**Kick-off: six-axis long-reach arm, 7 kg**

Our machine-tending customers want one floor-mounted industrial robot arm to serve several machines. Short arms don't reach, and heavy ones block the aisle. We plan 400 a year.

**Work.** Payload is 7 kg, with its centre up to 80 mm in front of the tool flange and 80 mm to the side. Reach is 1,503 mm from the waist axis to the wrist centre. The waist must leave no dead sector. From upright, the upper arm must lean 80° back and 130° forward. The elbow needs 150° in all, wrist pitch ±100°, and both rolls ±180°. The three main axes must reach 140°/s and the wrist axes 320°/s. Repeatability is 0.1 mm, approached from one side.

**Fit.** The foot stands on our 350 mm square pedestal, with four M12 bolts on a 250 mm square. Of the fixed base, only connections may overhang, at the back. The arm may be at most 420 mm wide across the shoulder, to pass between machines, and 150 kg, for the customers' hoists. The tool face follows ISO 9409-1-31.5-4-M5.

**Supply.** Our existing cabinet provides six 200 V servo outputs, 24 V for brakes, and air at 0.5 MPa in 6 mm tube. The gripper needs six 24 V wires and one air line. These must run inside the arm right to the flange, because loose hoses snag on chucks.

**Duty.** Indoors, two shifts, about 4,000 hours a year, IP40. Greasing is at most once a year.

**Safety.** The arm must hold its position when power fails. A runaway main axis at full speed and payload must be caught mechanically without breaking the structure.

**Cost.** Aim for €14,000 factory cost, without the cabinet.

## Design

I start with the stretched arm. I estimate 26 kg for the upper arm, 11 for the elbow, 6 for the forearm and 2.8 for the wrist. The links are 565 mm from shoulder to elbow, then 805 forward and 65 up to the wrist centre. With the shoulder 130 mm ahead of the waist, reach is 130 + 565 + √(805² + 65²) = 1,503 mm. The flange stands 125 mm beyond the wrist centre.

The shoulder then holds 9.81 × (26 × 0.32 + 11 × 0.67 + 6 × 1.07 + 2.8 × 1.42 + 7 × 1.58) = 364 N m. The elbow holds about 134 N m. Wrist pitch sees 68.7 N × 0.22 m, plus about 1.4 N m of its own weight: 16.5 N m. Forearm roll sees the same with the wrist bent. Tool roll sees 68.7 × 0.08 = 5.5 N m.

**Fitting the shoulder into 420 mm**

The obvious shoulder puts the motor straight behind its reducer. The reducer's back is 104 mm from the middle plane and a 1.5 kW motor is 136 mm long. That makes 240 mm on one side, where 210 is allowed. So the motor lies across the shoulder under the arm's hub, and a 5 mm pitch belt spans the 179 mm to the reducer. Gears over that distance would need idlers and another grease chamber. The elbow motor lies across the top of the upper arm in the same way. The shoulder comes out 366 mm wide over its covers.

Belts go on the right and cables on the left. Hollow reducers at shoulder and elbow would pass the harness, but they cost more. The cost aim settles it: I use solid cycloidal units on the right, and opposite them a hollow steel journal in a 65 × 100 × 18 ball bearing, with a 31 mm cable way. Both joints share pulleys, journals, housings, stop tees and tension eccentrics.

The waist must pass cables up its middle, so its motor stands 70.5 mm off axis inside the base. A 20-tooth pinion drives a 74-tooth gear on a hollow cycloidal reducer.

| Axis | Motor | Total ratio | Rated, N m | Holding load, N m | Speed, °/s |
|---|---|---|---|---|---|
| Waist | 1.5 kW | 120 | 460 | none | 234 |
| Shoulder | 1.5 kW | 162 | 600 | 364 | 164 |
| Elbow | 750 W | 126 | 240 | 134 | 219 |
| Forearm roll | 200 W | 80 | 35 | 16.5 | 375 |
| Wrist pitch | 100 W | 80 | 18 | 16.5 | 450 |
| Tool roll | 100 W | 50 | 7 | 5.5 | 720 |

The shoulder's rating is 4.8 N m × 162 at 77% efficiency. The waist holds no weight, but it swings about 48 kg m². Its 1,200 N m peak gives 25 rad/s², or full speed in 0.16 s. The wrist axes use strain wave units, which are light and short. Those of the two rolls are hollow for the cables.

**Cables on every axis**

Fourteen lines rise through the waist. An outside hose pack would be simpler, but the brief rules it out. The harness crosses each joint on its axis, so it twists instead of being dragged round. Clamps and grommets grip it between joints. For the last ±200° of tool roll, the hand cable and air tube form a twin spiral of 5.75 turns inside the wrist. The roll winds it by about a tenth. It ends in a socket in the flange with eight contacts and one air port. The wrist's cables part at two connectors under a plate on the fork, so the wrist comes off without rethreading.

**Catching a runaway**

The waist turns ±190°, so a fixed stop would meet its lug too early. A lug under the shoulder instead pushes a loose dog along a groove until the dog meets a face. At shoulder and elbow, a steel tee reaches through the left cheek into a groove in the hub.

Rubber is too soft for the short strokes here, so the buffers are mild steel cups. At waist and shoulder they are 16 mm outside and 12 inside. They yield at 88 mm² × 235 MPa = 20.7 kN and should fold at about 27 kN. The waist's ½ × 48 × 4.08² = 400 J then takes 15 mm. The shoulder needs about 7 mm. To leave that room past −90°, the upper arm's back is set in and the shoulder's lid dips behind the motor.

These strokes hold only with the motor's power off: at its peak, motor and weight push with 21.2 of the 27 kN, and the shoulder's 154 J would take 154 / 5.8 = 27 mm of a 20 mm cup. Before release, limit switches must cut the power ahead of the stops of all three main axes, within the spare travel. At each end of the elbow that leaves at most 17.5 / 2 / 219 = 0.04 s, so the cabinet's cut-off time is still to be checked.

The fold force puts an estimated 350 MPa at the corners of the tee's window in the shoulder. Grey iron would break there, so the shoulder is ductile iron, which yields locally.

The elbow's window is in the aluminium upper arm, where 350 MPa would be too much: sand-cast A356 breaks at about 230 even at T6. So the upper arm is hardened to T6, and the elbow's cups are bored to 14 mm. They yield at 47 mm² × 235 MPa = 11.1 kN, just above the (610 + 134) / 0.076 = 9.8 kN of motor peak and weight. They should fold at about 14.5 kN, which puts 350 × 14.5 / 27 = 188 MPa on the window. That is still over the yield of about 165, so the cheek must be thickened there, or be shown to yield without cracking. Even at their yield force, the elbow's ½ × 10.9 × 3.82² = 80 J takes only 80 / (11.1 − 1.8) = 9 mm, or 7°. The tray would meet the upper arm at about 71°, so the elbow bends down to 60° and up to 107.5°.

**Castings, sheet and covers**

At 400 a year, sand casting suits the hollow links: patterns are affordable and cores form the cable ways. Die-casting tools would not pay back. The base is cast iron, where weight loads no joint. Every casting from the upper arm outward is A356 aluminium, because its weight loads the shoulder. Walls thin out from 8 mm in the base drum to 4 in the wrist body.

Seats over 100 mm are milled with play. The journal's pilot is bored in one set-up with the reducer's. The housing round the ball bearing therefore floats 0.3 mm each way, and is screwed fast where the bearing centres it.

Lids, brackets and motor plates are laser-cut sheet. The six side covers and the elbow tray are moulded ABS. Thermoforming would not give them screw bosses. All their wells and bosses lie along the mould's opening direction, so simple two-plate tools do. Gears are case-hardened 16MnCr5. Motors, reducers, belts, pulleys, bearings and connectors are bought.

**Building and servicing it**

The arm is built from the base up. The waist motor and reducer come first, then the dog and the shoulder. The shoulder motor swings in through the top before the upper arm covers it. The upper arm and the elbow are each lowered between their cheeks. The reducer goes in from the right, the journal and bearing from the left. The wrist is built on a bench and bolted to the forearm. The harness is threaded link by link, then the covers close.

Eccentrics tension the two large belts. The two small ones are set by hand in slots. The two spur gear pairs run in closed grease chambers with a nipple and a drain plug. The encoders' battery board comes out with its own lid.

**Check against the brief**

- Reach: met, 1,503 mm.
- Payload: met on continuous ratings, but not shown for wrist pitch. Its 16.5 of 18 N m leaves 8%, on an estimated weight and efficiency. Both must be measured, and the motor enlarged if they fall short.
- Travel: met. Waist ±190°, shoulder −90° to +150°, elbow 167.5°, pitch ±120°, rolls ±200°. The limit switches may take only what exceeds the brief.
- Speed: met with motors good for 450 / 6 × 80 = 6,000 rpm, 164°/s at the slowest main axis and 375°/s at the slowest wrist axis.
- Repeatability: to be tested. The waist gears' 0.15 mm of lash is worth 0.15 / 55.5 / 32.5 × 1,503 = 0.125 mm at the wrist centre if a point is approached from both sides.
- Pedestal, bolts and tool face: met, for tools that centre in the 20 mm recess. The foot with its datum pads is 305 mm each way, and of the base only the connector box and its plugs overhang.
- Width: met, 366 mm. Mass: met, 130 kg.
- Supply and hand lines: met, with eight contacts and one air line inside.
- IP40: to be tested. Covers and lids sit on foam tape.
- Greasing: to be tested. I plan 6,000 hours, a year and a half.
- Duty: not shown. The life of reducers, bearings, belts and harness at 4,000 hours a year has to be worked out.
- Holding without power: every motor has a spring-applied brake; to be tested.
- Runaway: not met. A stop of any main axis overloads the forearm's bearing (see below), and the model has no limit switches yet: their places and cams on the three main axes, their wiring to the cabinet and its cut-off time have to be worked out. Then the stops are to be tested, first at the elbow.
- Cost: not costed. All parts must still be priced against the €14,000. Solid reducers, parts shared by two joints, sand castings and two-plate moulds serve it.

Some weak spots stay open. At full motor peak with the loaded arm's weight, the shoulder buffer sees (1,500 + 364) / 0.088 = 21.2 kN, just over its yield of 20.7, so it may take a slight set unless the cabinet limits that peak to 1,450 N m. A crash also puts about 23 kN on a bearing rated for 25 kN static, and may shift its housing, which must then be re-centred. The fold force behind that figure is an estimate and has to be measured. The forearm's roller bearing takes 258 N m of tilt. Weight uses about 83, so the controller must soften acceleration of the stretched arm. In a waist crash the buffer brakes at 27,000 × 0.121 / 48 = 68 rad/s², and the payload alone tilts this bearing with 7 × 1.71 × 68 × 0.74 = 600 N m. Crashes at the shoulder and elbow tilt it with over 500 N m in the same way. The bearing must grow, and the waist's buffer become longer and softer. The shoulder motor can't come out until the upper arm is lifted off. The forearm-roll belt encircles the harness, so changing it means pulling the harness back. Whether the customers can live with these two repairs is still to be asked.

design.py (build123d, millimetres) builds the pieces and their assembly, and ends with product, the parts list, where each made piece names the folder of its shop programs. Its other words: bodies: what moves as one, the first standing still; joins: how the copies of a body hold; joints: a tree, each at 0 in the pose drawn; stops: copies that meet at the end of a range; couples: gears, screws, belts and cables; followers: pushed along until they touch; cables: drawn only; order: each copy with the way it comes from, and how far; show: about six seconds of the product at work; stands: false if it is held, hung or bolted down; mounted: what a wall, door or bench holds; pushed: stays until it is moved on; yearly: how many are made in a year; spec: the ratings, loads, sizes and flows of such a product; drives: what moves each axis; tools: tool points with their payload; unit: two parts of one bought reducer or screw. Part 1 of 5:

FILE: design.py
"""Six-axis long-reach industrial arm: 7 kg payload, 1,503 mm reach, hand wiring inside the wrist.

The arm stands in its home pose and points along +x. Belts run on its right side (-y), the harness on its left (+y).
"""

import math
from functools import cache
from itertools import combinations
from typing import NamedTuple

from build123d import *


# ---------------------------------------------------------------- axes

J2_FORWARD, J2_HEIGHT = 130, 450
UPPER_ARM = 565
ELBOW_OFFSET = 65
J4_PARTING = 270  # from J3
FOREARM = 805  # from J3 to the wrist centre
HAND = 125  # from the wrist centre to the flange face
RANGES = {"J1": [-190, 190], "J2": [-90, 150], "J3": [-107.5, 60], "J4": [-200, 200], "J5": [-120, 120], "J6": [-200, 200]}  # from the home pose
OVERRUN = 0.5  # degrees from the end of a range to its hard stop

X, Y, Z = Vector(1, 0, 0), Vector(0, 1, 0), Vector(0, 0, 1)
RIGHT, LEFT = -1, 1
J1 = Vector(0, 0, 0)
J2 = Vector(J2_FORWARD, 0, J2_HEIGHT)
J3 = J2 + Z * UPPER_ARM
J4 = J3 + Vector(J4_PARTING, 0, ELBOW_OFFSET)
J5 = J3 + Vector(FOREARM, 0, ELBOW_OFFSET)
AT_J1, AT_J2, AT_J3, AT_J4, AT_J5 = (Location(p) for p in (J1, J2, J3, J4, J5))

STOCK = 2.5  # left on castings where they are machined
DRAFT = math.tan(math.radians(1.2))
LEAD_IN = 0.5
FIT = 0.03  # off the shaft, where a pilot enters its H7 seat
GRIP = 0.03  # on the shaft, in a press fit
WIDE_FIT = 0.12  # a seat over 100 is too wide for the boring head: it is milled so much larger

# thread: pitch, clearance hole, head diameter, key
METRIC = {3: (0.5, 3.4, 5.5, 2.5), 4: (0.7, 4.5, 7, 3), 5: (0.8, 5.5, 8.5, 4), 6: (1, 6.6, 10, 5), 8: (1.25, 9, 13, 6), 10: (1.5, 11, 16, 8), 12: (1.75, 13.5, 18, 10), 16: (2, 17.5, 24, 14)}
BUTTON_HEADS = {3: (5.7, 1.65, 2), 4: (7.6, 2.2, 2.5), 6: (10.5, 3.3, 4), 8: (14, 4.4, 5)}  # ISO 7380: diameter, height, key
END_WASHERS = {3: (3.2, 12, 1), 6: (6.4, 17, 3), 8: (8.4, 23, 4)}  # by thread: hole, diameter, thickness; they span a hub's bore, and the two larger are DIN 6340
PLAIN_WASHERS = {3: (3.2, 7, 0.5), 4: (4.3, 9, 0.8), 5: (5.3, 10, 1), 6: (6.4, 12, 1.6)}  # ISO 7089, by thread: hole, diameter, thickness
LOCK_NUT, STUD = (7, 3.2, 5), (4, 12)  # both M4: nut ISO 10511, clinch stud
GREASE_THREAD = 6  # of the nipples, DIN 71412 A, and of the drain plugs
KEYS = {8: (3, 1.4, 3), 14: (5, 2.3, 6), 19: (6, 2.8, 8)}  # DIN 6885, by shaft: width, depth in the hub; and the shaft's end thread, DIN 332


# ---------------------------------------------------------------- outlines and bodies
# An outline is a list of circles (u, v, radius), anticlockwise, joined by their tangents.


def polar(radius, degrees):
    return radius * math.cos(math.radians(degrees)), radius * math.sin(math.radians(degrees))


def ring(d, count, start=0):
    return [polar(d / 2, start + 360 * k / count) for k in range(count)]


def corners(u, v):
    return [(u, -v), (u, v), (-u, v), (-u, -v)]


def rounded(u0, u1, v0, v1, r):
    return [(u1 - r, v0 + r, r), (u1 - r, v1 - r, r), (u0 + r, v1 - r, r), (u0 + r, v0 + r, r)]


def grown(circles, by):
    return [(u, v, r + by) for u, v, r in circles]


def shifted(circles, du, dv):
    return [(u + du, v + dv, r) for u, v, r in circles]


def arcs(circles):
    """Each circle of an outline with the angles between which the outline runs on it."""
    ways = [math.degrees(math.atan2(b[1] - a[1], b[0] - a[0]) - math.acos((a[2] - b[2]) / math.dist(a[:2], b[:2]))) for a, b in zip(circles, circles[1:] + circles[:1])]
    return [(*circle, ways[k - 1], ways[k - 1] + (ways[k] - ways[k - 1]) % 360) for k, circle in enumerate(circles)]


def outline(circles):
    if len(circles) == 1:
        return Wire.make_circle(circles[0][2], Plane((*circles[0][:2], 0)))
    spans = [[Vector(u, v) + Vector(polar(r, angle)) for angle in (a, (a + b) / 2, b)] for u, v, r, a, b in arcs(circles)]
    return Wire([edge for span, after in zip(spans, spans[1:] + spans[:1]) for edge in (Edge.make_three_point_arc(*span), Edge.make_line(span[2], after[0]))])


def stacked(plane, circles, steps):
    """A body through one outline at several levels: steps are (height over the plane, growth)."""
    return Solid.make_loft([plane.offset(height) * outline(grown(circles, by)) for height, by in steps], ruled=True)


def plan(circles, *steps):
    """The outline in x, y; steps along z."""
    return stacked(Plane.XY, circles, steps)


def side(circles, *steps):
    """The outline in x, z; steps along y."""
    return stacked(Plane.XZ, circles, [(-y, by) for y, by in steps])


def front(circles, *steps):
    """The outline in y, z; steps along x."""
    return stacked(Plane.YZ, circles, steps)


def drafted(half, by=0.0):
    """Steps of a body that is parted in its middle plane."""
    return (-half, by), (0, by + half * DRAFT), (half, by)


def softened(solid, axis, radius):
    """The body with the edges of both its ends rounded."""
    ends = solid.faces().sort_by(axis)
    return solid.fillet(radius, ends[0].edges() + ends[-1].edges())


def swept(circles, profile):
    """A profile run round an outline in x, z. profile(at) gives its edges, with at(growth, y) for their points."""
    faces, spans = [], arcs(circles)

    def edges(u, v, r, angle):
        return profile(lambda by, y: Vector(u + polar(r + by, angle)[0], y, v + polar(r + by, angle)[1]))

    for (u, v, r, a, b), (u2, v2, r2, _, _) in zip(spans, spans[1:] + spans[:1]):
        run = Vector(u2 - u + polar(r2 - r, b)[0], 0, v2 - v + polar(r2 - r, b)[1])
        faces += [Face.revolve(edge, b - a, Axis((u, 0, v), -Y)) for edge in edges(u, v, r, a)]
        faces += [Face.extrude(edge, run) for edge in edges(u, v, r, b)]
    flat = profile(lambda by, y: Vector(by, y))
    faces += [Face(Plane.XZ.offset(-end.Y) * outline(grown(circles, end.X))) for end in (flat[0] @ 0, flat[-1] @ 1)]
    return Solid(Shell(faces))


def block(x0, x1, y0, y1, z0, z1):
    return Solid.make_box(abs(x1 - x0), abs(y1 - y0), abs(z1 - z0), Plane((min(x0, x1), min(y0, y1), min(z0, z1))))


def rod(d, start, way, length):
    return Solid.make_cylinder(d / 2, length, Plane(start, z_dir=way))


def section(points):
    """Half the section of a round piece: (radius, z)."""
    return Face(Wire.make_polygon([(r, 0, z) for r, z in points]))


def turned(points, at=(0, 0, 0), way=Z):
    return Solid.revolve(Plane(at, z_dir=way) * section(points), 360, Axis(at, way))


def eased(points, size=LEAD_IN):
    """An anticlockwise half section with its outside corners chamfered."""
    out = []
    for before, here, after in zip(points[-1:] + points, points, points[1:] + points[:1]):
        a, b = (Vector(before) - Vector(here)).normalized(), (Vector(after) - Vector(here)).normalized()
        convex = here[0] > 0 and b.cross(a).Z > 0.9
        out += [(here[0] + w.X * size, here[1] + w.Y * size) for w in (a, b)] if convex else [here]
    return out


def frame(origin, way, across=X):
    return Plane(origin, x_dir=across, z_dir=way).location


def placed(place, u, v, w=0.0):
    return (place * Location((u, v, w))).position


def turned_by(place, way):
    return placed(place, *way) - place.position


# ---------------------------------------------------------------- machined features and screws


class Pocket(NamedTuple):
    """All that is milled away over an outline, from a floor up. lead: the height of a mouth that has a lead-in."""

    name: str
    floor: Plane
    circles: list
    high: float
    lead: float = 0
    under: bool = False  # the face looks away from the spindle and is cut from behind

    def tools(self):
        cuts = [Solid.extrude(self.floor * Face(outline(self.circles)), self.floor.z_dir * self.high)]
        if self.lead:
            u, v, r = self.circles[0]
            cuts.append(Solid.make_cone(r - LEAD_IN, r + LEAD_IN, 2 * LEAD_IN, self.floor.shift_origin(self.floor.from_local_coords((u, v))).offset(self.lead - 2 * LEAD_IN)))
        return cuts


class Groove(NamedTuple):
    """A milled groove with round ends, along an arc about the origin of its floor."""

    name: str
    floor: Plane
    radius: float
    width: float
    span: tuple  # degrees, between the centres of its ends
    high: float

    def arcs(self, inset=0.0):
        (a, b), r = self.span, self.width / 2 - inset
        return [(0, 0, self.radius + r, a, b), (*polar(self.radius, b), r, b, b + 180), (0, 0, self.radius - r, b, a), (*polar(self.radius, a), r, a + 180, a + 360)]

    def wire(self, inset=0.0):
        return Wire([Edge.make_three_point_arc(*(Vector(u, v) + Vector(polar(r, angle)) for angle in (a, (a + b) / 2, b))) for u, v, r, a, b in self.arcs(inset)])

    def tools(self):
        return [Solid.extrude(self.floor * Face(self.wire()), self.floor.z_dir * self.high)]

    def as_cast(self):
        """With stock on its floor and sides, and draft."""
        return Solid.make_loft([self.floor.offset(level) * self.wire(STOCK + 0.4 - 2 * DRAFT * level) for level in (STOCK, self.high + STOCK + 1)], ruled=True)


class Boss(NamedTuple):
    """What a mill leaves standing: its outline is a list of arcs (u, v, radius, from, to), clockwise and joined by lines; a corner has no radius."""

    name: str
    arcs: list
    low: float
    high: float

    def face(self):
        points = [[Vector(u, v, self.low) + Vector(polar(r, a + (b - a) * k / 2)) for k in range(3)] for u, v, r, a, b in self.arcs]
        bows = [Edge.make_three_point_arc(*span) for span, arc in zip(points, self.arcs) if arc[2]]
        lines = [Edge.make_line(span[2], after[0]) for span, after in zip(points, points[1:] + points[:1]) if (span[2] - after[0]).length > 1e-6]
        return Face(Wire(bows + lines))


def sector(inner, outer, half):
    """The arcs of a piece of a ring, which spans so many degrees to each side of +x."""
    return [
        (0, 0, outer, half, -half), (*polar(outer, -half), 0, -half, -half - 90), (*polar(inner, -half), 0, -half - 90, -half - 180),
        (0, 0, inner, -half, half), (*polar(inner, half), 0, half + 180, half + 90), (*polar(outer, half), 0, half + 90, half),
    ]


class Holes(NamedTuple):
    """Drilled holes, given by their mouths. A counterbore stands over the mouth."""

    name: str
    mouths: list
    out: Vector
    d: float
    depth: float
    tap: int = 0
    thread: float = 0
    sink: tuple = (0, 0)  # diameter, depth
    reamed: bool = False
    fine: float = 0  # the pitch of a fine thread

    pitch = property(lambda self: self.fine or METRIC[self.tap][0])

    def tools(self):
        steps = [(self.sink[0], self.sink[1] + 0.2, 0)] if self.sink[0] else []
        top = 0 if steps else 0.2
        if self.tap:
            steps.append((self.tap, top, -self.thread))
        if self.depth > self.thread:
            steps.append((self.d, -self.thread if self.tap else top, -self.depth))
        half = [(0, steps[0][1]), *[(d / 2, z) for d, *ends in steps for z in ends], (0, steps[-1][2])]
        return [turned(half, mouth, self.out) for mouth in self.mouths]

    def threads(self):
        return [{"male": False, "d": self.tap, "pitch": self.pitch, "from": p, "to": p - self.out * self.thread} for p in self.mouths]


def seat(name, centre, out, d, high, lead=0.0, under=False):
    return Pocket(name, Plane(centre, z_dir=out), [(0, 0, d / 2)], high, lead, under)


def pilot_seat(name, centre, out, d, high, lead):
    """The seat that centres a reducer."""
    return seat(name + " H7", centre, out, d, high, lead) if d <= 100 else seat(name, centre, out, d + WIDE_FIT, high, lead)


def side_pocket(name, circles, sign, floor, high):
    """A pocket over an outline in x, z that is open to the right or left."""
    if sign == RIGHT:
        return Pocket(name, Plane.XZ.offset(floor), circles, high)
    return Pocket(name, Plane((0, floor, 0), x_dir=-X, z_dir=Y), [(-u, v, r) for u, v, r in reversed(circles)], high)


def under_pocket(name, circles, floor, high):
    """A pocket over an outline in x, y that is open downward."""
    return Pocket(name, Plane((0, 0, floor), x_dir=X, z_dir=-Z), [(u, -v, r) for u, v, r in reversed(circles)], high)


def tapped(name, mouths, out, size, thread, through=False):
    pitch = METRIC[size][0]
    return Holes(name, [Vector(p) for p in mouths], out, {8: 6.8, 12: 10.2}.get(size, size - pitch), thread if through else thread + 2 * pitch, size, thread)


def grease_port(place, depth):
    """The thread for a nipple or plug, which seal in it, and the way from it into a gear chamber."""
    return Holes("grease port", [place.position], turned_by(place, Z), GREASE_THREAD - 1, depth, GREASE_THREAD, GREASE_THREAD + 2)


def machine(features):
    """Cuts the features from the piece that is being built."""
    for feature in features:
        if not isinstance(feature, Holes):
            for tool in feature.tools():
                add(tool, mode=Mode.SUBTRACT)
    holes = [tool for feature in features if isinstance(feature, Holes) for tool in feature.tools()]
    if holes:
        add(holes, mode=Mode.SUBTRACT)


class Bolts(NamedTuple):
    """A set of screws, given by the seats of their heads in the robot's frame; grip: what lies between head and thread."""

    name: str
    size: int
    length: int
    grip: float
    seats: list
    out: Vector
    standard: str = "ISO4762"

    def seen_from(self, place, below=0.0):
        return [placed(place.inverse(), *(p - self.out * below)) for p in self.seats], turned_by(place.inverse(), self.out)

    def spots(self, place):
        return [(p.X, p.Y) for p in self.seen_from(place)[0]]

    def tapped(self, place, through=0.0):
        thread = through or round(self.length - self.grip + 2 * METRIC[self.size][0], 1)
        return tapped(self.name, *self.seen_from(place, self.grip), self.size, thread, bool(through))

    def passing(self, place, sunk=0.0, from_behind=False):
        _, hole, head, _ = METRIC[self.size]
        mouths, out = self.seen_from(place, self.grip if from_behind else 0)
        return Holes(self.name, mouths, -out if from_behind else out, hole, self.grip, sink=(math.ceil(head + 0.4) if sunk else 0, sunk))

    def copies(self):
        return [Plane(p, z_dir=self.out).location * make_screw(self.standard, self.size, self.length) for p in self.seats]

    def names(self):
        return [f"{self.name}-{k + 1}" for k in range(len(self.seats))]


def bolts(name, size, length, grip, place, spots, level, way=1, standard="ISO4762"):
    """Screws at spots of a frame, their heads at that level, looking along (1) or against (-1) its z."""
    return Bolts(name, size, length, grip, [placed(place, u, v, level) for u, v in spots], turned_by(place, Z * way), standard)


class Dowels(NamedTuple):
    """Two pins across a joint face: pressed into the piece under the face, and sliding into the one over it."""

    at: Location
    spots: list
    d: int
    length: int

    def holes(self, place, pressed):
        own, way = place.inverse() * self.at, 1 if pressed else -1
        return Holes("dowel", [placed(own, u, v) for u, v in self.spots], turned_by(own, Z * way), self.d - 0.02 * way, self.length / 2 + 1, reamed=True)

    def copies(self):
        return [self.at * Pos(u, v, -self.length / 2) * make_dowel(self.d, self.length) for u, v in self.spots]


def side_frame(centre, sign, level):
    """A frame on the right or left of a link: its x, y are the robot's x, z, and its z looks to the right."""
    return frame(centre + Y * sign * level, -Y)


def side_bolts(name, size, length, grip, centre, sign, spots, level, standard="ISO4762"):
    return bolts(name, size, length, grip, side_frame(centre, sign, level), spots, 0, -sign, standard)


@cache
def make_screw(standard, size, length):
    pitch, _, head, key = METRIC[size]
    if standard == "ISO7380":
        head, high, key = BUTTON_HEADS[size]
        crown = [(head / 2, 0.15 * high), (0.45 * head, 0.45 * high), (0.66 * key, high)]
    else:
        high = size
        crown = [(head / 2, 0.9 * high), (0.45 * head, high)]
    with BuildPart() as screw:
        revolve(section([(0, -length), (size / 2 - 0.6 * pitch, -length), (size / 2, 0.6 * pitch - length), (size / 2, 0), (head / 2, 0), *crown, (0, high)]), Axis.Z)
        with BuildSketch(Plane.XY.offset(high)):
            RegularPolygon(key / 2, 6, major_radius=False)
        extrude(amount=-0.55 * high, mode=Mode.SUBTRACT)
    return screw.part


@cache
def make_grease_nipple():
    r = GREASE_THREAD / 2
    with BuildPart() as nipple:
        revolve(section([(1, -5.5), (r - LEAD_IN, -5.5), (r, -5), (r, 3), (2.2, 4), (2.2, 5), (3.25, 6.5), (3.25, 7.5), (2, 9.5), (1, 9.5)]), Axis.Z)
        with BuildSketch():
            RegularPolygon(3.5, 6, major_radius=False)
            Circle(1, mode=Mode.SUBTRACT)
        extrude(amount=3)
    return nipple.part


@cache
def make_drain_plug():
    r, length = GREASE_THREAD / 2, GREASE_THREAD
    with BuildPart() as plug:
        revolve(section([(0, -length), (r - 0.6, -length), (r, 0.6 - length), (r, 0), (0, 0)]), Axis.Z)
        with BuildSketch():
            RegularPolygon(r / 2, 6, major_radius=False)
        extrude(amount=-0.4 * length, mode=Mode.SUBTRACT)
    return plug.part


@cache
def make_lock_nut():
    across, high, collar = LOCK_NUT
    with BuildPart() as nut:
        with BuildSketch():
            RegularPolygon(across / 2, 6, major_radius=False)
        extrude(amount=high)
        add(rod(across - 0.4, Z * high, Z, collar - high))
        add(rod(STUD[0], (0, 0, 0), Z, collar), mode=Mode.SUBTRACT)
    return nut.part


@cache
def make_stud():
    """A self-clinching stud: its head lies flush with the sheet's far face at z = 0."""
    r, length = STUD[0] / 2, STUD[1]
    return lathe_piece([(0, 0), (r, 0), (r, length - LEAD_IN), (r - LEAD_IN, length), (0, length)])


@cache
def make_ring(bore, d, high):
    """A washer, spacer, seal or bearing ring."""
    with BuildPart() as part:
        with BuildSketch():
            Circle(d / 2)
            Circle(bore / 2, mode=Mode.SUBTRACT)
        extrude(amount=high)
    return part.part


@cache
def make_dowel(d, length):
    """A pin, or a buffer disc."""
    with BuildPart() as dowel:
        revolve(section(eased([(0, 0), (d / 2, 0), (d / 2, length), (0, length)], d / 10)), Axis.Z)
    return dowel.part


@cache
def make_o_ring(bore, cord):
    with BuildPart() as o_ring:
        Torus((bore + cord) / 2, cord / 2)
    return o_ring.part


def lathe_piece(half_section, holes=()):
    with BuildPart() as piece:
        revolve(section(half_section), Axis.Z)
        machine(holes)
    return piece.part


def milled_piece(bosses, holes):
    with BuildPart() as piece:
        for boss in bosses:
            extrude(boss.face(), amount=boss.high - boss.low, dir=Z)
        machine(holes)
    return piece.part


class Plate(NamedTuple):
    """A flat piece: its outline, cut-outs (outlines too) and tapped holes (size, spots)."""

    thickness: float
    circles: list
    cutouts: list
    taps: list = []

    def holes(self):
        return [tapped("thread", [(u, v, self.thickness) for u, v in spots], Z, size, self.thickness, through=True) for size, spots in self.taps]


def passages(screws, place, slide=(0, 0)):
    """Clearance holes for screws, or slots if the plate slides by so much each way."""
    r, (du, dv) = METRIC[screws.size][1] / 2, slide
    return [[(u - du, v - dv, r), (u + du, v + dv, r)] if du or dv else [(u, v, r)] for u, v in screws.spots(place)]


def stud_hole(at, place):
    spot = placed(place.inverse(), *at.position)
    return [(spot.X, spot.Y, STUD[0] / 2)]


def flat_piece(plate):
    with BuildPart() as piece:
        with BuildSketch():
            add(Face(outline(plate.circles)))
            for cutout in plate.cutouts:
                add(Face(outline(cutout)), mode=Mode.SUBTRACT)
        extrude(amount=plate.thickness)
        machine(plate.holes())
    return piece.part


# ---------------------------------------------------------------- motors and reducers


class Motor(NamedTuple):
    """An AC servo motor with brake and absolute encoder. Its flange face is z = 0, and its keyed shaft points up.

    The motors are built to order for the robot, with a shaft seal, and with shafts that end under their wheels and are tapped.
    """

    rating: str
    square: int
    length: int
    pilot: int
    circle: int
    screw: int
    shaft: int
    stand: float  # flange face to the shaft's shoulder
    reach: float  # shoulder to tip
    grams: int

    name = property(lambda self: f"AC servo motor 200 V {self.rating}, shaft {self.shaft} x {self.stand + self.reach:g}, with 24 V brake and absolute encoder with heat sensor")
    flange = property(lambda self: self.screw + 2)
    brake_at = property(lambda self: -round(0.58 * self.length))
    encoder_at = property(lambda self: -round(0.82 * self.length))
    spots = property(lambda self: ring(self.circle, 4, 45))
    sockets = property(lambda self: [(self.square / 2 - 1, way * self.square / 6, (self.encoder_at - self.length) / 2) for way in (1, -1)])  # power, encoder


J1_SERVO = Motor("1.5 kW 4.8 N m", 90, 136, 70, 100, 6, 14, 4, 18, 4400)
J2_SERVO = Motor("1.5 kW 4.8 N m, front bearing for 900 N of belt pull", 90, 136, 70, 100, 6, 19, 18, 23, 4500)
J3_SERVO = Motor("750 W 2.4 N m, front bearing for 450 N of belt pull", 80, 128, 70, 90, 5, 19, 10.5, 23, 2950)
J4_SERVO = Motor("200 W 0.64 N m", 60, 100, 50, 70, 4, 14, 6, 12, 1200)
J5_SERVO = Motor("100 W 0.32 N m", 40, 92, 30, 46, 3, 8, 11.5, 8, 570)
J6_SERVO = Motor("100 W 0.32 N m", 40, 92, 30, 46, 3, 8, 5, 7.5, 570)
MOTOR_PILOT = 2.5
RUNNING = 0.05  # between the parts of a bought unit


def key_on(shaft, start, length):
    width, depth, _ = KEYS[shaft]
    return block(0, shaft / 2 + depth - 0.2, -width / 2 + 0.01, width / 2 - 0.01, start + 1, start + length - 1)


def end_thread(shaft, tip):
    size = KEYS[shaft][2]
    return tapped("shaft end", [(0, 0, tip)], Z, size, 2 * size + 2, through=True)


def motor_outline(motor):
    return rounded(-motor.square / 2, motor.square / 2, -motor.square / 2, motor.square / 2, motor.square / 2 - motor.circle / 2 / math.sqrt(2) + 0.1 * motor.square)


@cache
def make_motor_stator(motor):
    with BuildPart() as stator:
        with BuildSketch():
            add(Face(outline(motor_outline(motor))))
            with Locations(motor.spots):
                Circle(METRIC[motor.screw][1] / 2, mode=Mode.SUBTRACT)
        extrude(amount=-motor.flange)
        with BuildSketch(Plane.XY.offset(-motor.flange)):
            RegularPolygon(motor.square / 2 - 1, 8, major_radius=False, rotation=22.5)
        extrude(amount=motor.brake_at + motor.flange)
        add(rod(motor.pilot - FIT, (0, 0, 0), Z, MOTOR_PILOT))
        add(rod(motor.shaft + 4 + RUNNING, (0, 0, motor.brake_at), Z, motor.length), mode=Mode.SUBTRACT)
        add(rod(motor.square / 2 + 1, (0, 0, motor.brake_at + 4), Z, -motor.brake_at - motor.flange - 8), mode=Mode.SUBTRACT)
    return stator.part


@cache
def make_motor_brake(motor):
    with BuildPart() as brake:
        with BuildSketch(Plane.XY.offset(motor.brake_at)):
            Circle(motor.square / 2 - 1.5)
            Circle((motor.shaft + 4 + RUNNING) / 2, mode=Mode.SUBTRACT)
        extrude(amount=motor.encoder_at - motor.brake_at)
    return brake.part


@cache
def make_motor_encoder(motor):
    high = motor.length + motor.encoder_at
    with BuildPart() as encoder:
        revolve(section(eased([(0, -motor.length), (0.36 * motor.square, -motor.length), (0.36 * motor.square, motor.encoder_at), (0, motor.encoder_at)], 1.5)), Axis.Z)
        for x, y, z in motor.sockets:  # keyed plugs in their sockets
            add(block(0, x, y - motor.square / 9, y + motor.square / 9, z - 0.35 * high, z + 0.35 * high))
        add(rod(motor.shaft + 5, (0, 0, motor.encoder_at), -Z, high / 2), mode=Mode.SUBTRACT)
    return encoder.part


@cache
def make_motor_rotor(motor):
    tip, tail, neck, core = motor.stand + motor.reach, motor.encoder_at - 5, motor.shaft / 2 + 2, motor.square / 4
    shaft, low, high = (motor.shaft - 0.01) / 2, motor.brake_at + 4 + RUNNING, -motor.flange - 4 - RUNNING
    with BuildPart() as rotor:
        revolve(section([(0, tail), (neck, tail), (neck, low), (core, low), (core, high), (neck, high), (neck, motor.stand), (shaft, motor.stand), (shaft, tip - LEAD_IN), (shaft - LEAD_IN, tip), (0, tip)]), Axis.Z)
        add(key_on(motor.shaft, motor.stand + 1, motor.reach - 2))
        machine([end_thread(motor.shaft, tip)])
    return rotor.part


class Reducer(NamedTuple):
    """A greased and sealed reducer with its own output bearing. The output face is z = 0, the input lies above."""

    name: str
    ratio: float
    length: int
    nose: int  # how far the output stands out of the case
    body: int
    flange: tuple  # diameter, from, to
    case_ring: tuple  # circle, count, thread
    output: int
    output_ring: tuple
    web: int  # thickness of the output flange
    hub: int  # of the input
    stand: int  # back face to the input's shoulder
    shaft: int
    reach: float
    grams: tuple  # case, output, input
    tube: float = 0  # the way through it, if it is hollow
    input_ring: tuple = ()
    dowel: int = 0
    seal_at: float = 0  # an O-ring on the body
    clock: float = 0  # the case is turned so that the belt passes between its screws
    mouth: float = 0  # the output's bore, where it is wider than the way
    spigot: tuple = ()  # diameter, height: it centres the link, where the output's rim is too wide for an H7 seat

    wave = property(lambda self: "strain" in self.name)
    through_bolted = property(lambda self: not self.wave and not self.tube)  # a solid cycloidal carrier; the other outputs are tapped
    shoulder = property(lambda self: self.length + self.stand)
    case_spots = property(lambda self: ring(*self.case_ring[:2], 180 / self.case_ring[1] + self.clock))
    output_spots = property(lambda self: ring(*self.output_ring[:2], 180 / self.output_ring[1]))
    dowel_spot = property(lambda self: (self.output_ring[0] / 2, 0))
    dowel_in = property(lambda self: DOWEL_OUT if self.wave else DOWEL_IN)


J1_REDUCER = Reducer("hollow cycloidal reducer 32.5:1, 490 N m, with angular contact main bearings", 32.5, 56, 5, 186, (222, 19, 33), (204, 12, 8), 150, (120, 12, 8), 20, 80, 1, 54, 4, (5600, 7400, 1000), 44, (67, 8, 4), 8, 38)
J2_REDUCER = Reducer("cycloidal reducer 81:1, 600 N m, with angular contact main bearings", 81, 66, 5, 148, (183, 56, 66), (166, 12, 8), 124, (92, 12, 10), 55, 30, 1, 19, 24, (3600, 5000, 300), dowel=8, seal_at=50, clock=-10, spigot=(70, 6))
J3_REDUCER = Reducer("cycloidal reducer 63:1, 245 N m, with angular contact main bearings", 63, 62, 5, 108, (133, 53, 62), (121, 12, 6), 92, (70, 12, 8), 53, 30, 1, 19, 24, (1500, 2100, 250), dowel=6, seal_at=47, clock=-11)
J4_REDUCER = Reducer("hollow strain wave reducer size 25, 50:1, with crossed roller bearing", 50, 46, 12, 90, (110, 12, 22), (100, 12, 4), 84, (62, 8, 5), 16, 46, 2, 31, 3, (520, 700, 480), 27, (39, 4, 3), 5, 29)
J5_REDUCER = Reducer("flat strain wave reducer size 20, 80:1, 24 N m, with crossed roller bearing", 80, 29, 3, 58, (72, 18, 26), (65, 8, 3), 50, (38, 8, 4), 11, 14, 0.5, 8, 8, (330, 200, 120), dowel=4)
J6_REDUCER = Reducer("hollow high-torque strain wave reducer size 14, 50:1, 7 N m, with crossed roller bearing", 50, 33, 4, 52, (68, 4, 9), (60, 6, 3), 46, (40, 8, 3), 12, 20, 5, 16, 8, (220, 150, 90), 12, dowel=3, seal_at=20, mouth=20)
CORD, GROOVE = 2, (1.55, 2.7)  # O-ring; its groove's depth and width
DOWEL_IN, DOWEL_OUT = 10, 6  # pressed into a cycloidal unit's carrier; a strain wave unit has no back for an anvil, so there the link holds it
DOWEL_GRIP, DOWEL_PLAY = 0.004, 0.05  # of its diameter, in the link; in the unit, where it only clocks the link that the pilot centres
CRANK = 10  # width of the collar that drives a cycloidal unit's discs


def output_holes(unit):
    mouths, size = [Vector(*spot) for spot in unit.output_spots], unit.output_ring[2]
    if unit.through_bolted:
        holes = [Holes("output", [p + Z * unit.web for p in mouths], Z, METRIC[size][1], unit.web, sink=(METRIC[size][2] + 1, unit.length - unit.web))]
    else:
        holes = [tapped("output", mouths, -Z, size, unit.web - 2, through=True)]
    d, depth = (unit.dowel + DOWEL_PLAY, unit.dowel_in + 1) if unit.wave else (unit.dowel - 0.01, unit.dowel_in)
    return [*holes, Holes("dowel", [Vector(*unit.dowel_spot)], -Z, d, depth)]


def input_holes(unit):
    if unit.input_ring:
        return [tapped("input", [(*spot, unit.shoulder) for spot in ring(*unit.input_ring[:2])], Z, unit.input_ring[2], 10, through=True)]
    return [] if unit.tube else [end_thread(unit.shaft, unit.shoulder + unit.reach)]


@cache
def make_reducer_case(unit):
    (flange, low, high), body, bore = unit.flange, (unit.body - FIT) / 2, (unit.output + RUNNING) / 2
    with BuildPart() as case:
        revolve(section(eased([(bore, unit.nose), (body, unit.nose), (body, unit.length), (bore, unit.length)])), Axis.Z)
        revolve(section([(bore, low), (flange / 2, low), (flange / 2, high), (bore, high)]), Axis.Z)
        if unit.wave:
            revolve(section([((unit.hub + RUNNING) / 2, unit.length - 2), (bore + 1, unit.length - 2), (bore + 1, unit.length), ((unit.hub + RUNNING) / 2, unit.length)]), Axis.Z)
        if unit.seal_at:
            floor, z0, z1 = unit.body / 2 - GROOVE[0], unit.seal_at - GROOVE[1] / 2, unit.seal_at + GROOVE[1] / 2
            revolve(section([(floor, z0), (body + 1, z0), (body + 1, z1), (floor, z1)]), Axis.Z, mode=Mode.SUBTRACT)
        machine([Holes("case", [Vector(*spot, high) for spot in unit.case_spots], Z, METRIC[unit.case_ring[2]][1], high - low)])
    return case.part


@cache
def make_reducer_output(unit):
    """The carrier of a cycloidal unit; the bearing's inner ring with the flexspline cup of a strain wave unit."""
    bore, r, back = (unit.mouth or unit.tube) / 2, (unit.output - FIT) / 2, unit.length - (2 + RUNNING if unit.wave else 0)
    inner, floor = (r - 1, unit.web) if unit.wave else ((unit.hub + RUNNING) / 2, 12)
    with BuildPart() as output:
        revolve(section([(bore, 0), (r - LEAD_IN, 0), (r, LEAD_IN), (r, back), (inner, back), (inner, floor), (bore, floor)]), Axis.Z)
        if not unit.wave:
            add(rod(unit.hub + 8 + RUNNING, Z * floor, Z, CRANK + 2 * RUNNING), mode=Mode.SUBTRACT)
        if unit.spigot:
            r, high = (unit.spigot[0] - FIT) / 2, unit.spigot[1]
            revolve(section([(0, -high), (r - LEAD_IN, -high), (r, LEAD_IN - high), (r, 0), (0, 0)]), Axis.Z)
        machine(output_holes(unit))
    return output.part


@cache
def make_reducer_input(unit):
    """The input shaft; in a strain wave unit with the wave generator and its flexible bearing."""
    bore, foot, tip = (unit.tube / 2 + 0.5 if unit.tube else 0), (unit.web if unit.wave else 12) + RUNNING, unit.shoulder + unit.reach
    shaft = (unit.shaft + (GRIP if unit.tube and not unit.input_ring else -0.01)) / 2
    with BuildPart() as part:
        revolve(section([(bore, foot), (unit.hub / 2, foot), (unit.hub / 2, unit.shoulder), (shaft, unit.shoulder), (shaft, tip - LEAD_IN), (shaft - LEAD_IN, tip), (bore, tip)]), Axis.Z)
        if unit.wave:
            cam, top = (unit.output - FIT - RUNNING) / 2 - 1, unit.length - 2 - RUNNING
            revolve(section([(unit.hub / 2 - 1, top - unit.length / 4), (cam, top - unit.length / 4), (cam, top), (unit.hub / 2 - 1, top)]), Axis.Z)
        else:
            revolve(section([(unit.hub / 2 - 1, foot), (unit.hub / 2 + 4, foot), (unit.hub / 2 + 4, foot + CRANK), (unit.hub / 2 - 1, foot + CRANK)]), Axis.Z)
        if not unit.tube:
            add(key_on(unit.shaft, unit.shoulder + 1, unit.reach - 2))
        machine(input_holes(unit))
    return part.part


def reducer_seal(unit, place):
    return place * Pos(0, 0, unit.seal_at) * make_o_ring(unit.body - 3, CORD)


def reducer_dowel(unit, place):
    return place * Pos(*unit.dowel_spot, -DOWEL_OUT) * make_dowel(unit.dowel, unit.dowel_in + DOWEL_OUT)


def dowel_hole(unit, at, place):
    """The reamed hole that takes a reducer's dowel, in the piece at that place."""
    own, play = place.inverse() * at, -round(DOWEL_GRIP * unit.dowel, 2) if unit.wave else 0.02
    return Holes("dowel", [placed(own, *unit.dowel_spot)], turned_by(own, Z), unit.dowel + play, DOWEL_OUT + 1.5, reamed=True)


def case_bolts(name, unit, at, length):
    """Hollow units are bolted from the output side, solid ones from behind."""
    _, low, high = unit.flange
    return bolts(name, unit.case_ring[2], length, high - low, at, unit.case_spots, low if unit.tube else high, -1 if unit.tube else 1)


def output_bolts(name, unit, at, length, grip=0):
    if unit.through_bolted:
        return bolts(name, unit.output_ring[2], length, unit.web, at, unit.output_spots, unit.web)
    return bolts(name, unit.output_ring[2], length, grip, at, unit.output_spots, -grip, -1)


def motor_bolts(name, motor, at, length):
    return bolts(name, motor.screw, length, motor.flange, at, motor.spots, -motor.flange, -1)


# ---------------------------------------------------------------- gears, pulleys and belts


class Gear(NamedTuple):
    """A hobbed spur gear, standing on z = 0."""

    module: float
    teeth: int
    width: float
    bore: float
    keyed: bool = False
    holes: list = []

    d = property(lambda self: self.module * (self.teeth + 2))
    backlash = property(lambda self: 0.05 * self.module)

    def blank(self):
        r, bore = self.d / 2, self.bore / 2
        return [(bore, 0.3), (bore + 0.3, 0), (r, 0), (r, self.width), (bore, self.width)]


def tooth_ring(wheel):
    """The toothed outline, with a tooth on +x: involute flanks, radial under the base circle."""
    pitch, tip, pressure = wheel.module * wheel.teeth / 2, wheel.d / 2, math.radians(20)
    base, root = pitch * math.cos(pressure), pitch - 1.25 * wheel.module
    thickness = wheel.module * math.pi / 2 - wheel.backlash

    def half(r):
        angle = math.acos(min(base / r, 1))
        return math.degrees(thickness / (2 * pitch) + math.tan(pressure) - pressure - math.tan(angle) + angle)

    flank, step, edges = [root, (root + tip) / 2, tip], 360 / wheel.teeth, []
    for k in range(wheel.teeth):
        rising, falling = ([polar(r, k * step + way * half(r)) for r in flank[::-way]] for way in (-1, 1))
        edges += [Edge.make_three_point_arc(*rising), Edge.make_three_point_arc(rising[2], polar(tip, k * step), falling[0]), Edge.make_three_point_arc(*falling)]
        edges.append(Edge.make_three_point_arc(falling[2], polar(root, (k + 0.5) * step), polar(root, (k + 1) * step - half(root))))
    return Face(Wire(edges))


def hub_bore(wheel, length):
    """Cuts the bore of a gear or pulley, with its lead-in, keyway and screw holes."""
    r = wheel.bore / 2
    revolve(section([(0, 0), (r + 0.3, 0), (r, 0.3), (r, length), (0, length)]), Axis.Z, mode=Mode.SUBTRACT)
    if wheel.keyed:
        width, depth, _ = KEYS[round(wheel.bore)]
        add(block(0, r + depth, -width / 2, width / 2, 0, length), mode=Mode.SUBTRACT)
    machine(wheel.holes)


def gear_piece(wheel):
    with BuildPart() as piece:
        extrude(tooth_ring(wheel), amount=wheel.width, dir=Z)
        hub_bore(wheel, wheel.width)
    return piece.part


class Pulley(NamedTuple):
    """A stock timing pulley for GT belts, standing on z = 0. One of each pair has flanges."""

    pitch: int
    teeth: int
    width: float
    bore: float
    flange: float = 0
    keyed: bool = True
    holes: list = []

    d = property(lambda self: self.pitch * self.teeth / math.pi - 2 * CORD_LINE[self.pitch])
    length = property(lambda self: self.width + 2 * self.flange)
    name = property(lambda self: f"timing pulley {self.pitch}GT, {self.teeth} teeth, {self.width:g} wide{', flanged' * bool(self.flange)}, bore {self.bore} H7 with {'keyway' if self.keyed else 'screw holes'}")


CORD_LINE = {3: 0.38, 5: 0.57}  # by pitch: the belt's cord lies so far over the rim
GT_GROOVE = [(0.4, 0), (0.33, 0.025), (0.3, 0.085), (0.27, 0.2), (0.21, 0.31), (0, 0.4)]  # half width and depth in pitches: rounded tip, flank, round seat


def groove_ring(pulley):
    r, step, edges = pulley.d / 2, 360 / pulley.teeth, []
    form = [(-across, deep) for across, deep in GT_GROOVE[:-1]] + GT_GROOVE[::-1]
    for k in range(pulley.teeth):
        points = [polar(r - deep * pulley.pitch, k * step + math.degrees(across * pulley.pitch / (r - deep * pulley.pitch))) for across, deep in form]
        points += [polar(r, (k + 0.5) * step), polar(r, (k + 1) * step - math.degrees(GT_GROOVE[0][0] * pulley.pitch / r))]
        edges += [Edge.make_three_point_arc(*points[n:n + 3]) for n in range(0, len(points) - 1, 2)]
    return Face(Wire(edges))


def pulley_piece(pulley):
    r, rim, flange = pulley.d / 2, (pulley.d + pulley.pitch + 1) / 2, pulley.flange
    with BuildPart() as piece:
        extrude(Pos(0, 0, flange) * groove_ring(pulley), amount=pulley.width, dir=Z)
        if flange:
            flared = [(0, 0), (rim, 0), (rim, flange / 2), (r + 0.5, flange), (0, flange)]
            add([turned(flared), turned(flared, Z * pulley.length, -Z)])
        hub_bore(pulley, pulley.length)
    return piece.part


def input_bolts(name, unit, at, length, grip):
    return bolts(name, unit.input_ring[2], length, grip, at, ring(*unit.input_ring[:2]), unit.shoulder + grip)


class Belt(NamedTuple):
    small: Pulley
    large: Pulley
    teeth: int
    width: int

    pitch = property(lambda self: self.small.pitch)
    name = property(lambda self: f"high-torque timing belt {self.teeth * self.pitch}-{self.pitch}GT-{self.width}, glass corded")

    @property
    def centres(self):
        free = self.pitch * (self.teeth - (self.small.teeth + self.large.teeth) / 2) / 4
        return free + math.sqrt(free**2 - (self.pitch / math.pi * (self.large.teeth - self.small.teeth)) ** 2 / 8)


@cache
def make_belt(small_d, large_d, centres, width, back):
    """The large pulley stands on the origin, the small one on +x. The belt's teeth are left off"""
    wheels = [(0, 0, large_d / 2), (centres, 0, small_d / 2)]
    with BuildPart() as belt:
        with BuildSketch():
            add(Face(outline(grown(wheels, back))))
            add(Face(outline(wheels)), mode=Mode.SUBTRACT)
        extrude(amount=width)
    return belt.part


def belt_on(belt, pulley_at, motor_at):
    """The belt of a joint, on the middle of the reducer's pulley."""
    way, toward = turned_by(pulley_at, Z), motor_at.position - pulley_at.position
    place = frame(placed(pulley_at, 0, 0, (belt.large.length - belt.width) / 2), way, toward - way * toward.dot(way))
    return place * make_belt(belt.small.d, belt.large.d, belt.centres, belt.width, 0.35 * belt.pitch)


def end_washer(shaft, at, level):
    return at * Pos(0, 0, level) * make_ring(*END_WASHERS[KEYS[shaft][2]])


def end_bolt(name, shaft, at, level):
    size = KEYS[shaft][2]
    return bolts(name, size, 2 * size, END_WASHERS[size][2], at, [(0, 0)], level + END_WASHERS[size][2], standard="ISO7380")


def slot_bolts(name, size, length, thickness, at, spots):
    """Screws in the slots of a motor's mount. Each has a washer, which spans the slot and keeps the head from sinking in."""
    grip = thickness + PLAIN_WASHERS[size][2]
    return bolts(name, size, length, grip, at, spots, grip)


def slot_washers(screws):
    washer = PLAIN_WASHERS[screws.size]
    return [Plane(p - screws.out * washer[2], z_dir=screws.out).location * make_ring(*washer) for p in screws.seats]


# The J2 and J3 belts are tensioned by an eccentric, which bears on the upper edge of the motor's mount where the belt's pull crosses it.
# With the mount's screws just snug, its hexagon is turned with 2.6 N m at J2 (900 N) and with 1.2 N m at J3 (420 N), whose motor has the lighter bearing.
# Its own screw keeps it there while they are tightened.
CAM_D, CAM_THROW, CAM_HIGH, CAM_HEXAGON, CAM_TOP, CAM_HOLE = 16, 1.5, 5, 10, 8.5, 5.1
CAM = [
    Boss("hexagon", [(*polar(CAM_HEXAGON / math.sqrt(3), angle), 0, angle + 30, angle - 30) for angle in range(360, 0, -60)], CAM_HIGH, CAM_TOP),
    Boss("eccentric", [(CAM_THROW, 0, CAM_D / 2, angle, angle - 180) for angle in (360, 180)], 0, CAM_HIGH),
]
CAM_HOLES = [Holes("pivot", [Z * CAM_TOP], Z, CAM_HOLE, CAM_TOP)]


@cache
def make_tension_cam():
    return milled_piece(CAM, CAM_HOLES)


def cam_bolt(name, at):
    return bolts(name, 5, 16, CAM_TOP, at, [(0, 0)], CAM_TOP)


def cam_pad(at, place):
    return place.inverse() * at * rod(CAM_D + 4, Z * STOCK, -Z, STOCK + 6)


def cam_seat(at, place):
    own = place.inverse() * at
    return seat("tension cam seat", own.position, turned_by(own, Z), CAM_D + 7, STOCK + 1)


# ---------------------------------------------------------------- support bearings


class Support(NamedTuple):
    """The hollow journal and ball bearing opposite a reducer. z = 0 is the hub's side face, and z runs outward.

    The reducer alone places the link, and the inner ring finds its own place along its light fit.
    At J2 and J3 the journal is snug in a pilot that is bored in one set-up with the reducer's, so it runs true. The bearing's housing
    floats on the cheek, and is screwed fast where the bearing centres it. At J5, whose seats are all H7, the journal floats instead.
    """

    name: str
    bore: int
    d: int
    width: int
    level: float  # the bearing's outer face
    way: int  # the bore of the journal
    bush: int  # the bore of the acetal bush in it, which keeps the harness off the steel
    pilot: int
    screws: tuple  # circle, count, thread, length, grip
    grams: int
    collar: tuple = (0, 0)  # diameter, thickness
    retainer: tuple = ()  # half the square of its screws, thread, thickness

    shoulder = property(lambda self: self.d - 0.3 * (self.d - self.bore))
    top = property(lambda self: self.level + self.collar[1])


ARM_SUPPORT = Support("deep groove ball bearing 6013-2RS C3, 65 x 100 x 18, 25 kN static", 65, 100, 18, 24, 36, 31, 42, (53, 6, 6, 35, 24), 440)
WRIST_SUPPORT = Support("deep groove ball bearing 6808-2RS, 40 x 52 x 7", 40, 52, 7, 10, 20, 17, 23, (31, 4, 3, 16, 8.5), 33, (43, 2), (22, 3, 1.21))
JOURNAL_PILOT, JOURNAL_PLAY, JOURNAL_FLOAT, BUSH_FLANGE = 3, 0.4, 0.5, 2
JOINT_GAP, CHEEK_WALL, HUB_WALL = 3, 12, 13  # at J2 and J3; the hub's wall is so thick on the left, where the journal is
CHEEK_FACE, SNUG = JOINT_GAP + CHEEK_WALL, 0.01  # the level of the left cheek's milled face; off the journal's pilot
HOUSING_D, HOUSING_SPIGOT, HOUSING_LIP, HOUSING_PLAY, HOUSING_SCREWS = 130, 106, 2.5, 0.6, ring(117, 8, 22.5)
HOUSING_LOW, HOUSING_TOP = ARM_SUPPORT.level - ARM_SUPPORT.width, ARM_SUPPORT.level + HOUSING_LIP
HOUSING = eased([
    (ARM_SUPPORT.d / 2, HOUSING_LOW), (HOUSING_SPIGOT / 2, HOUSING_LOW), (HOUSING_SPIGOT / 2, CHEEK_FACE), (HOUSING_D / 2, CHEEK_FACE), (HOUSING_D / 2, HOUSING_TOP),
    (ARM_SUPPORT.shoulder / 2, HOUSING_TOP), (ARM_SUPPORT.shoulder / 2, ARM_SUPPORT.level), (ARM_SUPPORT.d / 2, ARM_SUPPORT.level),
])
ARM_JOURNAL = eased([
    (ARM_SUPPORT.way / 2, 1 - HUB_WALL), ((ARM_SUPPORT.pilot - SNUG) / 2, 1 - HUB_WALL), ((ARM_SUPPORT.pilot - SNUG) / 2, 0),
    ((ARM_SUPPORT.bore + SNUG) / 2, 0), ((ARM_SUPPORT.bore + SNUG) / 2, ARM_SUPPORT.top), (ARM_SUPPORT.way / 2, ARM_SUPPORT.top),
])
ARM_BUSH_GRIP = 0.1  # it is pressed into the journal, up to its flange

ARM_BUSH = eased([
    (ARM_SUPPORT.bush / 2, -HUB_WALL - 1), ((ARM_SUPPORT.way + ARM_BUSH_GRIP) / 2, -HUB_WALL - 1), ((ARM_SUPPORT.way + ARM_BUSH_GRIP) / 2, ARM_SUPPORT.top),
    (ARM_SUPPORT.pilot / 2, ARM_SUPPORT.top), (ARM_SUPPORT.pilot / 2, ARM_SUPPORT.top + BUSH_FLANGE), (ARM_SUPPORT.bush / 2, ARM_SUPPORT.top + BUSH_FLANGE),
], 0.8)


def bearing_rings(support, at):
    split = support.bore + 0.35 * (support.d - support.bore)
    place = at * Pos(0, 0, support.level - support.width)
    return place * make_ring(support.bore, split, support.width), place * make_ring(split + RUNNING, support.d, support.width)


def journal_bolts(name, support, at):
    circle, count, size, length, grip = support.screws
    return bolts(name, size, length, grip, at, ring(circle, count), grip)


def retainer_bolts(name, support, at):
    half, size, thickness = support.retainer
    return bolts(name, size, 2 * size + 2 * (size - 3), thickness, at, corners(half, half), support.level + thickness)


def housing_bolts(name, at, grip=6):
    return bolts(name, 5, 16, grip, at, HOUSING_SCREWS, CHEEK_FACE + grip)


def housing_holes():
    screws = housing_bolts("housing screw", AT_J1)
    return [screws.passing(AT_J1, sunk=HOUSING_TOP - CHEEK_FACE - screws.grip)]


def housing_pad(centre, hub):
    return rod(HOUSING_D + 1, centre + Y * (hub + JOINT_GAP), Y, CHEEK_WALL + STOCK)


def housing_seat(centre, hub):
    """The cuts in a left cheek; the outer ring is shut in between the recess's floor and the housing's lip."""
    floor = HOUSING_LOW - 0.2
    return [
        seat("housing seat", centre + Y * (hub + CHEEK_FACE), Y, HOUSING_D + 3, STOCK + 1),
        seat("housing recess", centre + Y * (hub + floor), Y, HOUSING_SPIGOT + HOUSING_PLAY, CHEEK_FACE - floor + 1, lead=CHEEK_FACE - floor),
        seat("bearing shoulder", centre + Y * (hub + JOINT_GAP - 1), Y, ARM_SUPPORT.shoulder, floor),
    ]


def journal_section(support):
    way, seat_r, pilot, collar = support.way / 2, (support.bore + 0.01) / 2, (support.pilot - JOURNAL_PLAY) / 2, support.collar[0] / 2
    under = support.level + JOURNAL_FLOAT
    return eased([(way, -JOURNAL_PILOT), (pilot, -JOURNAL_PILOT), (pilot, 0), (seat_r, 0), (seat_r, under), (collar, under), (collar, support.top), (way, support.top)])


def bush_section(support):
    """Its flange is shut in between the journal and the floor of the pilot."""
    bore, body, flange = support.bush / 2, support.way / 2 - 0.1, (support.pilot - JOURNAL_PLAY) / 2
    low, high = 0.1 - JOURNAL_PILOT - BUSH_FLANGE, -0.1 - JOURNAL_PILOT
    return eased([(bore, low), (flange, low), (flange, high), (body, high), (body, support.top), (bore, support.top)], round((body - bore) / 3, 1))


def journal_holes(support):
    return [journal_bolts("journal screw", support, AT_J1).passing(AT_J1, sunk=support.top - support.screws[4])]


def retainer_plate(support):
    half, size, thickness = support.retainer
    return Plate(thickness, [circle for u, v in corners(half, half) for circle in ((u, v, size + 1.5), (0, 0, support.d / 2 + 2))], [[(0, 0, support.shoulder / 2)], *passages(retainer_bolts("", support, AT_J1), AT_J1)])


def bearing_seat(support, centre, hub):
    """The cuts in a left cheek for the bearing and its retainer; hub: y of the hub's side face."""
    floor = centre + Y * (hub + support.level - support.width)
    return [
        side_pocket("retainer seat", shifted(grown(retainer_plate(support).circles, 1), centre.X, centre.Z), LEFT, hub + support.level, STOCK + 1),
        seat("bearing seat H7", floor, Y, support.d, support.width + 1, lead=support.width),
        seat("bearing shoulder", floor - Y * 3, Y, support.shoulder, 4),
    ]


def bearing_pad(support, centre, hub):
    return side(shifted(grown(retainer_plate(support).circles, 0.5), centre.X, centre.Z), (hub + support.level - 6, 0), (hub + support.level + STOCK, 0))


def make_arm_journal():
    return lathe_piece(ARM_JOURNAL, journal_holes(ARM_SUPPORT))


def make_wrist_journal():
    return lathe_piece(journal_section(WRIST_SUPPORT), journal_holes(WRIST_SUPPORT))


def make_arm_bush():
    return lathe_piece(ARM_BUSH)


def make_wrist_bush():
    return lathe_piece(bush_section(WRIST_SUPPORT))


def make_arm_housing():
    return lathe_piece(HOUSING, housing_holes())


def make_wrist_retainer():
    return flat_piece(retainer_plate(WRIST_SUPPORT))


# ---------------------------------------------------------------- hard stops

BUFFER_D, BUFFER_BORE, BUFFER_FLOOR, BUFFER_SCREW = 16, 12, 2, ("ISO4762", 4, 10)
J1_BUFFER, ARM_BUFFER = 30, 20  # lengths
ELBOW_BUFFER_BORE = 14  # the thinner wall folds before the window in the aluminium upper arm cracks
STOP_CORNER, STOP_FACE = 3.5, 12  # a stop face's corner radius and half width
# The stop of J2 and J3 is a tee of plate: its flange lies on the cheek, its plug fills a window there, and its tongue carries a buffer on each side.
TEE_THICKNESS, TEE_FLANGE, TEE_PLUG, TEE_TONGUE, TEE_SCREW = 15.88, (45, 9), (30.5, 1.5), (10, -16.5), 38  # flange: half length, height; plug and tongue: half length, lowest level
TEE_PLAY, BUFFER_LEVEL, TEE_GROOVE = 0.25, -8.5, (-9, 14, 17.5)  # the groove in the hub: its sides, from the buffers' radius, and its depth
TEE_AT = frame(-X * TEE_THICKNESS / 2, X, Y)


def buffer_section(length, inside=BUFFER_BORE):
    r, bore, hole = BUFFER_D / 2, inside / 2, METRIC[BUFFER_SCREW[1]][1] / 2
    return [(hole, 0), (r, 0), (r, length), (bore, length), (bore, BUFFER_FLOOR), (hole, BUFFER_FLOOR)]


@cache
def make_j1_buffer():
    return lathe_piece(buffer_section(J1_BUFFER))


@cache
def make_arm_buffer():
    return lathe_piece(buffer_section(ARM_BUFFER))


@cache
def make_elbow_buffer():
    return lathe_piece(buffer_section(ARM_BUFFER, ELBOW_BUFFER_BORE))


def buffer_screw(at):
    return at * Pos(0, 0, BUFFER_FLOOR) * make_screw(*BUFFER_SCREW)


def stop_groove(floor, inner, outer, radius, ends, reach, deep):
    """A groove with a flat stop face at each end. The buffers lie at that radius, and reach so far beyond the two angles in ends."""
    width, middle = outer - inner, (inner + outer) / 2
    beyond = math.degrees(math.asin((reach - width / 2 - LEAD_IN) / middle))
    faces = [
        Pocket("stop face", Plane(floor * Rot(0, 0, angle)), rounded(radius - STOP_FACE, radius + STOP_FACE, *sorted((way * (reach - STOP_FACE), way * reach)), STOP_CORNER), deep + 0.2)
        for way, angle in zip((-1, 1), ends)
    ]
    return [*faces, Groove("stop groove", Plane(floor), middle, width, (ends[0] - beyond, ends[1] + beyond), deep + 0.2)]


def groove_wall(groove, wall, beyond):
    """The metal that is cast round a groove; it runs on so many degrees behind the stop faces."""
    low, high = groove.span
    return groove._replace(floor=groove.floor.offset(-wall), width=groove.width + 2 * wall, span=(low - beyond, high + beyond), high=groove.high + wall + 5).tools()[0]


def tee_bolts(name, at):
    return bolts(name, 6, 20, TEE_FLANGE[1], at, [(0, way * TEE_SCREW) for way in (-1, 1)], CHEEK_FACE + TEE_FLANGE[1])


def tee_outline():
    (flange, high), (plug, low), (tongue, tip) = TEE_FLANGE, TEE_PLUG, TEE_TONGUE
    half = [(tongue, tip), (tongue, low), (plug, low), (plug, CHEEK_FACE), (flange, CHEEK_FACE), (flange, CHEEK_FACE + high)]
    face = Face(Wire.make_polygon(half + [(-u, v) for u, v in reversed(half)]))
    return face.fillet_2d(1.5, [corner for corner in face.vertices() if abs(corner.Y - low) < 0.1 or corner.Y > CHEEK_FACE + 1])


def tee_holes():
    return [tee_bolts("stop screw", AT_J1).passing(TEE_AT), tapped("buffer thread", [(TEE_TONGUE[0], BUFFER_LEVEL, TEE_THICKNESS / 2)], X, BUFFER_SCREW[1], 2 * TEE_TONGUE[0], through=True)]


@cache
def make_arm_stop():
    with BuildPart() as tee:
        extrude(tee_outline(), amount=TEE_THICKNESS, dir=Z)
        machine(tee_holes())
    return tee.part


class ArmStop(NamedTuple):
    """The tee goes in from outside the left cheek, with its buffers, and these run in a groove of the hub.

    Over the axis, a pin through two reamed holes sets the joint's origin. z = 0 is the hub's side face.
    """

    joint: str
    at: Location
    radius: float
    angle: float  # along the cheek's teardrop
    origin: tuple = ((0, -76), 8)  # spot, diameter

    place = property(lambda self: self.at * Rot(0, 0, self.angle) * Pos(self.radius, 0))
    bolt = property(lambda self: tee_bolts(f"{self.joint} stop screw", self.place))
    buffers = property(lambda self: [self.place * frame((0, way * TEE_TONGUE[0], BUFFER_LEVEL), Y * way) for way in (-1, 1)])

    def pin_hole(self, place, level, depth):
        return Holes("origin pin H7", [placed(place.inverse() * self.at, *self.origin[0], level)], Y, self.origin[1], depth, reamed=True)

    def pad(self, place):
        return stacked(Plane(place.inverse() * self.place), rounded(-STOP_FACE - 2, STOP_FACE + 2, -TEE_FLANGE[0] - 2, TEE_FLANGE[0] + 2, 8), [(JOINT_GAP, 0), (CHEEK_FACE + STOCK, 0)])

    def cheek_cuts(self, place):
        plane, half = Plane(place.inverse() * self.place), TEE_PLUG[0] + TEE_PLAY
        return [
            Pocket("stop seat", plane.offset(CHEEK_FACE), rounded(-STOP_FACE - 3, STOP_FACE + 3, -TEE_FLANGE[0] - 3, TEE_FLANGE[0] + 3, 9), STOCK + 1),
            Pocket("stop window", plane.offset(JOINT_GAP - 1), rounded(-STOP_FACE, STOP_FACE, -half, half, STOP_CORNER), CHEEK_WALL + 2),
            self.bolt.tapped(place, through=CHEEK_WALL),
            self.pin_hole(place, CHEEK_FACE - 2, CHEEK_WALL - 1),
        ]

    def groove(self, place):
        (low, high), (inner, outer, deep) = RANGES[self.joint], TEE_GROOVE
        ends = self.angle - high - OVERRUN, self.angle - low + OVERRUN
        return stop_groove(place.inverse() * self.at * Pos(0, 0, -deep), self.radius + inner, self.radius + outer, self.radius, ends, TEE_TONGUE[0] + ARM_BUFFER, deep)

    def hub_cuts(self, place):
        return [*self.groove(place), self.pin_hole(place, 0, self.origin[1])]


class Stop(NamedTuple):
    """The stop of J5: the tip of a screw in the left cheek runs in a groove of the hub, between two urethane buffers.

    Before the axis, a pin through two reamed holes sets the joint's origin. z = 0 is the hub's side face.
    """

    joint: str
    at: Location
    radius: float
    screw: tuple  # thread, length, level of its head
    buffer: tuple  # diameter, thickness
    cheek: tuple  # levels of its two faces
    origin: tuple  # spot, diameter

    bolt = property(lambda self: bolts(f"{self.joint} stop screw", *self.screw[:2], 0, self.at, [(-self.radius, 0)], self.screw[2]))
    depth = property(lambda self: self.buffer[1] + 0.5)
    head = property(lambda self: METRIC[self.screw[0]][2])

    @property
    def span(self):
        (low, high), beyond = RANGES[self.joint], OVERRUN + 2 * math.degrees(math.asin((self.screw[0] + self.buffer[0]) / 4 / self.radius))
        return 180 - high - beyond, 180 - low + beyond

    def buffers(self):
        return [self.at * Pos(*polar(self.radius, angle), -self.depth) * make_dowel(*self.buffer) for angle in self.span]

    def boss(self, place):
        return place.inverse() * self.at * rod(self.head + 4, (-self.radius, 0, self.cheek[0]), Z, self.screw[2] + STOCK - self.cheek[0])

    def pin_hole(self, place, level, depth):
        return Holes("origin pin H7", [placed(place.inverse() * self.at, *self.origin[0], level)], Y, self.origin[1], depth, reamed=True)

    def cheek_cuts(self, place):
        (centre,), out = self.bolt.seen_from(place)
        thread = self.bolt.tapped(place, through=self.screw[2] - self.cheek[0])
        return [seat("stop screw seat", centre, out, self.head + 6, STOCK + 1), thread, self.pin_hole(place, self.cheek[1], self.cheek[1] - self.cheek[0] + 1)]

    def hub_cuts(self, place):
        floor = Plane(place.inverse() * self.at).offset(-self.depth)
        return [Groove("stop groove", floor, self.radius, self.buffer[0], self.span, self.depth + 0.2), self.pin_hole(place, 0, self.origin[1])]


# ---------------------------------------------------------------- cable tubes and seals


def tube_section(unit, length, wall, collar, cup=()):
    """A cable guide tube with a smooth bore, pressed into a hollow reducer's output; its collar lies on the output face, where the next piece shuts it in."""
    bore, grip, free = unit.tube / 2 - wall, ((unit.mouth or unit.tube) + GRIP) / 2, unit.tube / 2 - 0.05
    mouth = [(bore, cup[1]), (cup[0] / 2, cup[1]), (cup[0] / 2, -collar[1])] if cup else [(bore, -collar[1])]
    neck = [(grip, cup[1] + 1.5), (free, cup[1] + 1.5)] if cup else [(grip, 10), (free, 10.5)]
    return eased([*mouth, (collar[0] / 2, -collar[1]), (collar[0] / 2, 0), (grip, 0), *neck, (free, length), (bore, length)], min(wall / 4, 1))


def lip_seal(sizes):
    bore, d, high = sizes
    return make_ring(bore - 2 * SEAL_GRIP, d + SEAL_GRIP, high)


# ---------------------------------------------------------------- where the drives sit

# J1: the motor stands under the base's deck and turns the reducer's centre gear.
DECK, DECK_TOP, J1_OUTPUT = 144, 152, 223
J1_AT = frame(Z * J1_OUTPUT, -Z)
J1_GEAR_BOLTS = input_bolts("J1 gear screw", J1_REDUCER, J1_AT, 16, 7.5)
J1_GEAR_AT = J1_AT * Pos(0, 0, J1_REDUCER.shoulder)
J1_PINION = Gear(1.5, 20, 17.5, J1_SERVO.shaft - GRIP, keyed=True)  # shrunk on warm, over the key, and drawn home by a stud in the shaft's end thread, so that the motor's bearings take no force
J1_GEAR = Gear(1.5, 74, 12, J1_REDUCER.shaft, holes=[J1_GEAR_BOLTS.passing(J1_GEAR_AT, sunk=4.5)])
J1_MOTOR_X = J1_GEAR.module * (J1_GEAR.teeth + J1_PINION.teeth) / 2
J1_MOTOR_AT = frame((J1_MOTOR_X, 0, DECK), Z, -X)
J1_PINION_TURN = Rot(0, 0, 180 / J1_PINION.teeth)  # a gap of the pinion faces a tooth of the gear
J1_MOTOR_BOLTS = motor_bolts("J1 motor screw", J1_SERVO, J1_MOTOR_AT, 16)
J1_CASE_BOLTS = case_bolts("J1 case screw", J1_REDUCER, J1_AT, 30)
SHOULDER_FLOOR = 240
J1_OUTPUT_BOLTS = output_bolts("J1 output screw", J1_REDUCER, J1_AT, 25, 8.5)
J1_TUBE = tube_section(J1_REDUCER, J1_OUTPUT - DECK - 3, 2.5, (52, 3))
J1_SEAL, J1_SEAL_FLOOR, SEAL_GRIP = (J1_REDUCER.tube, 56, 5), DECK_TOP - 4, 0.2  # lip and rubber jacket each press by so much
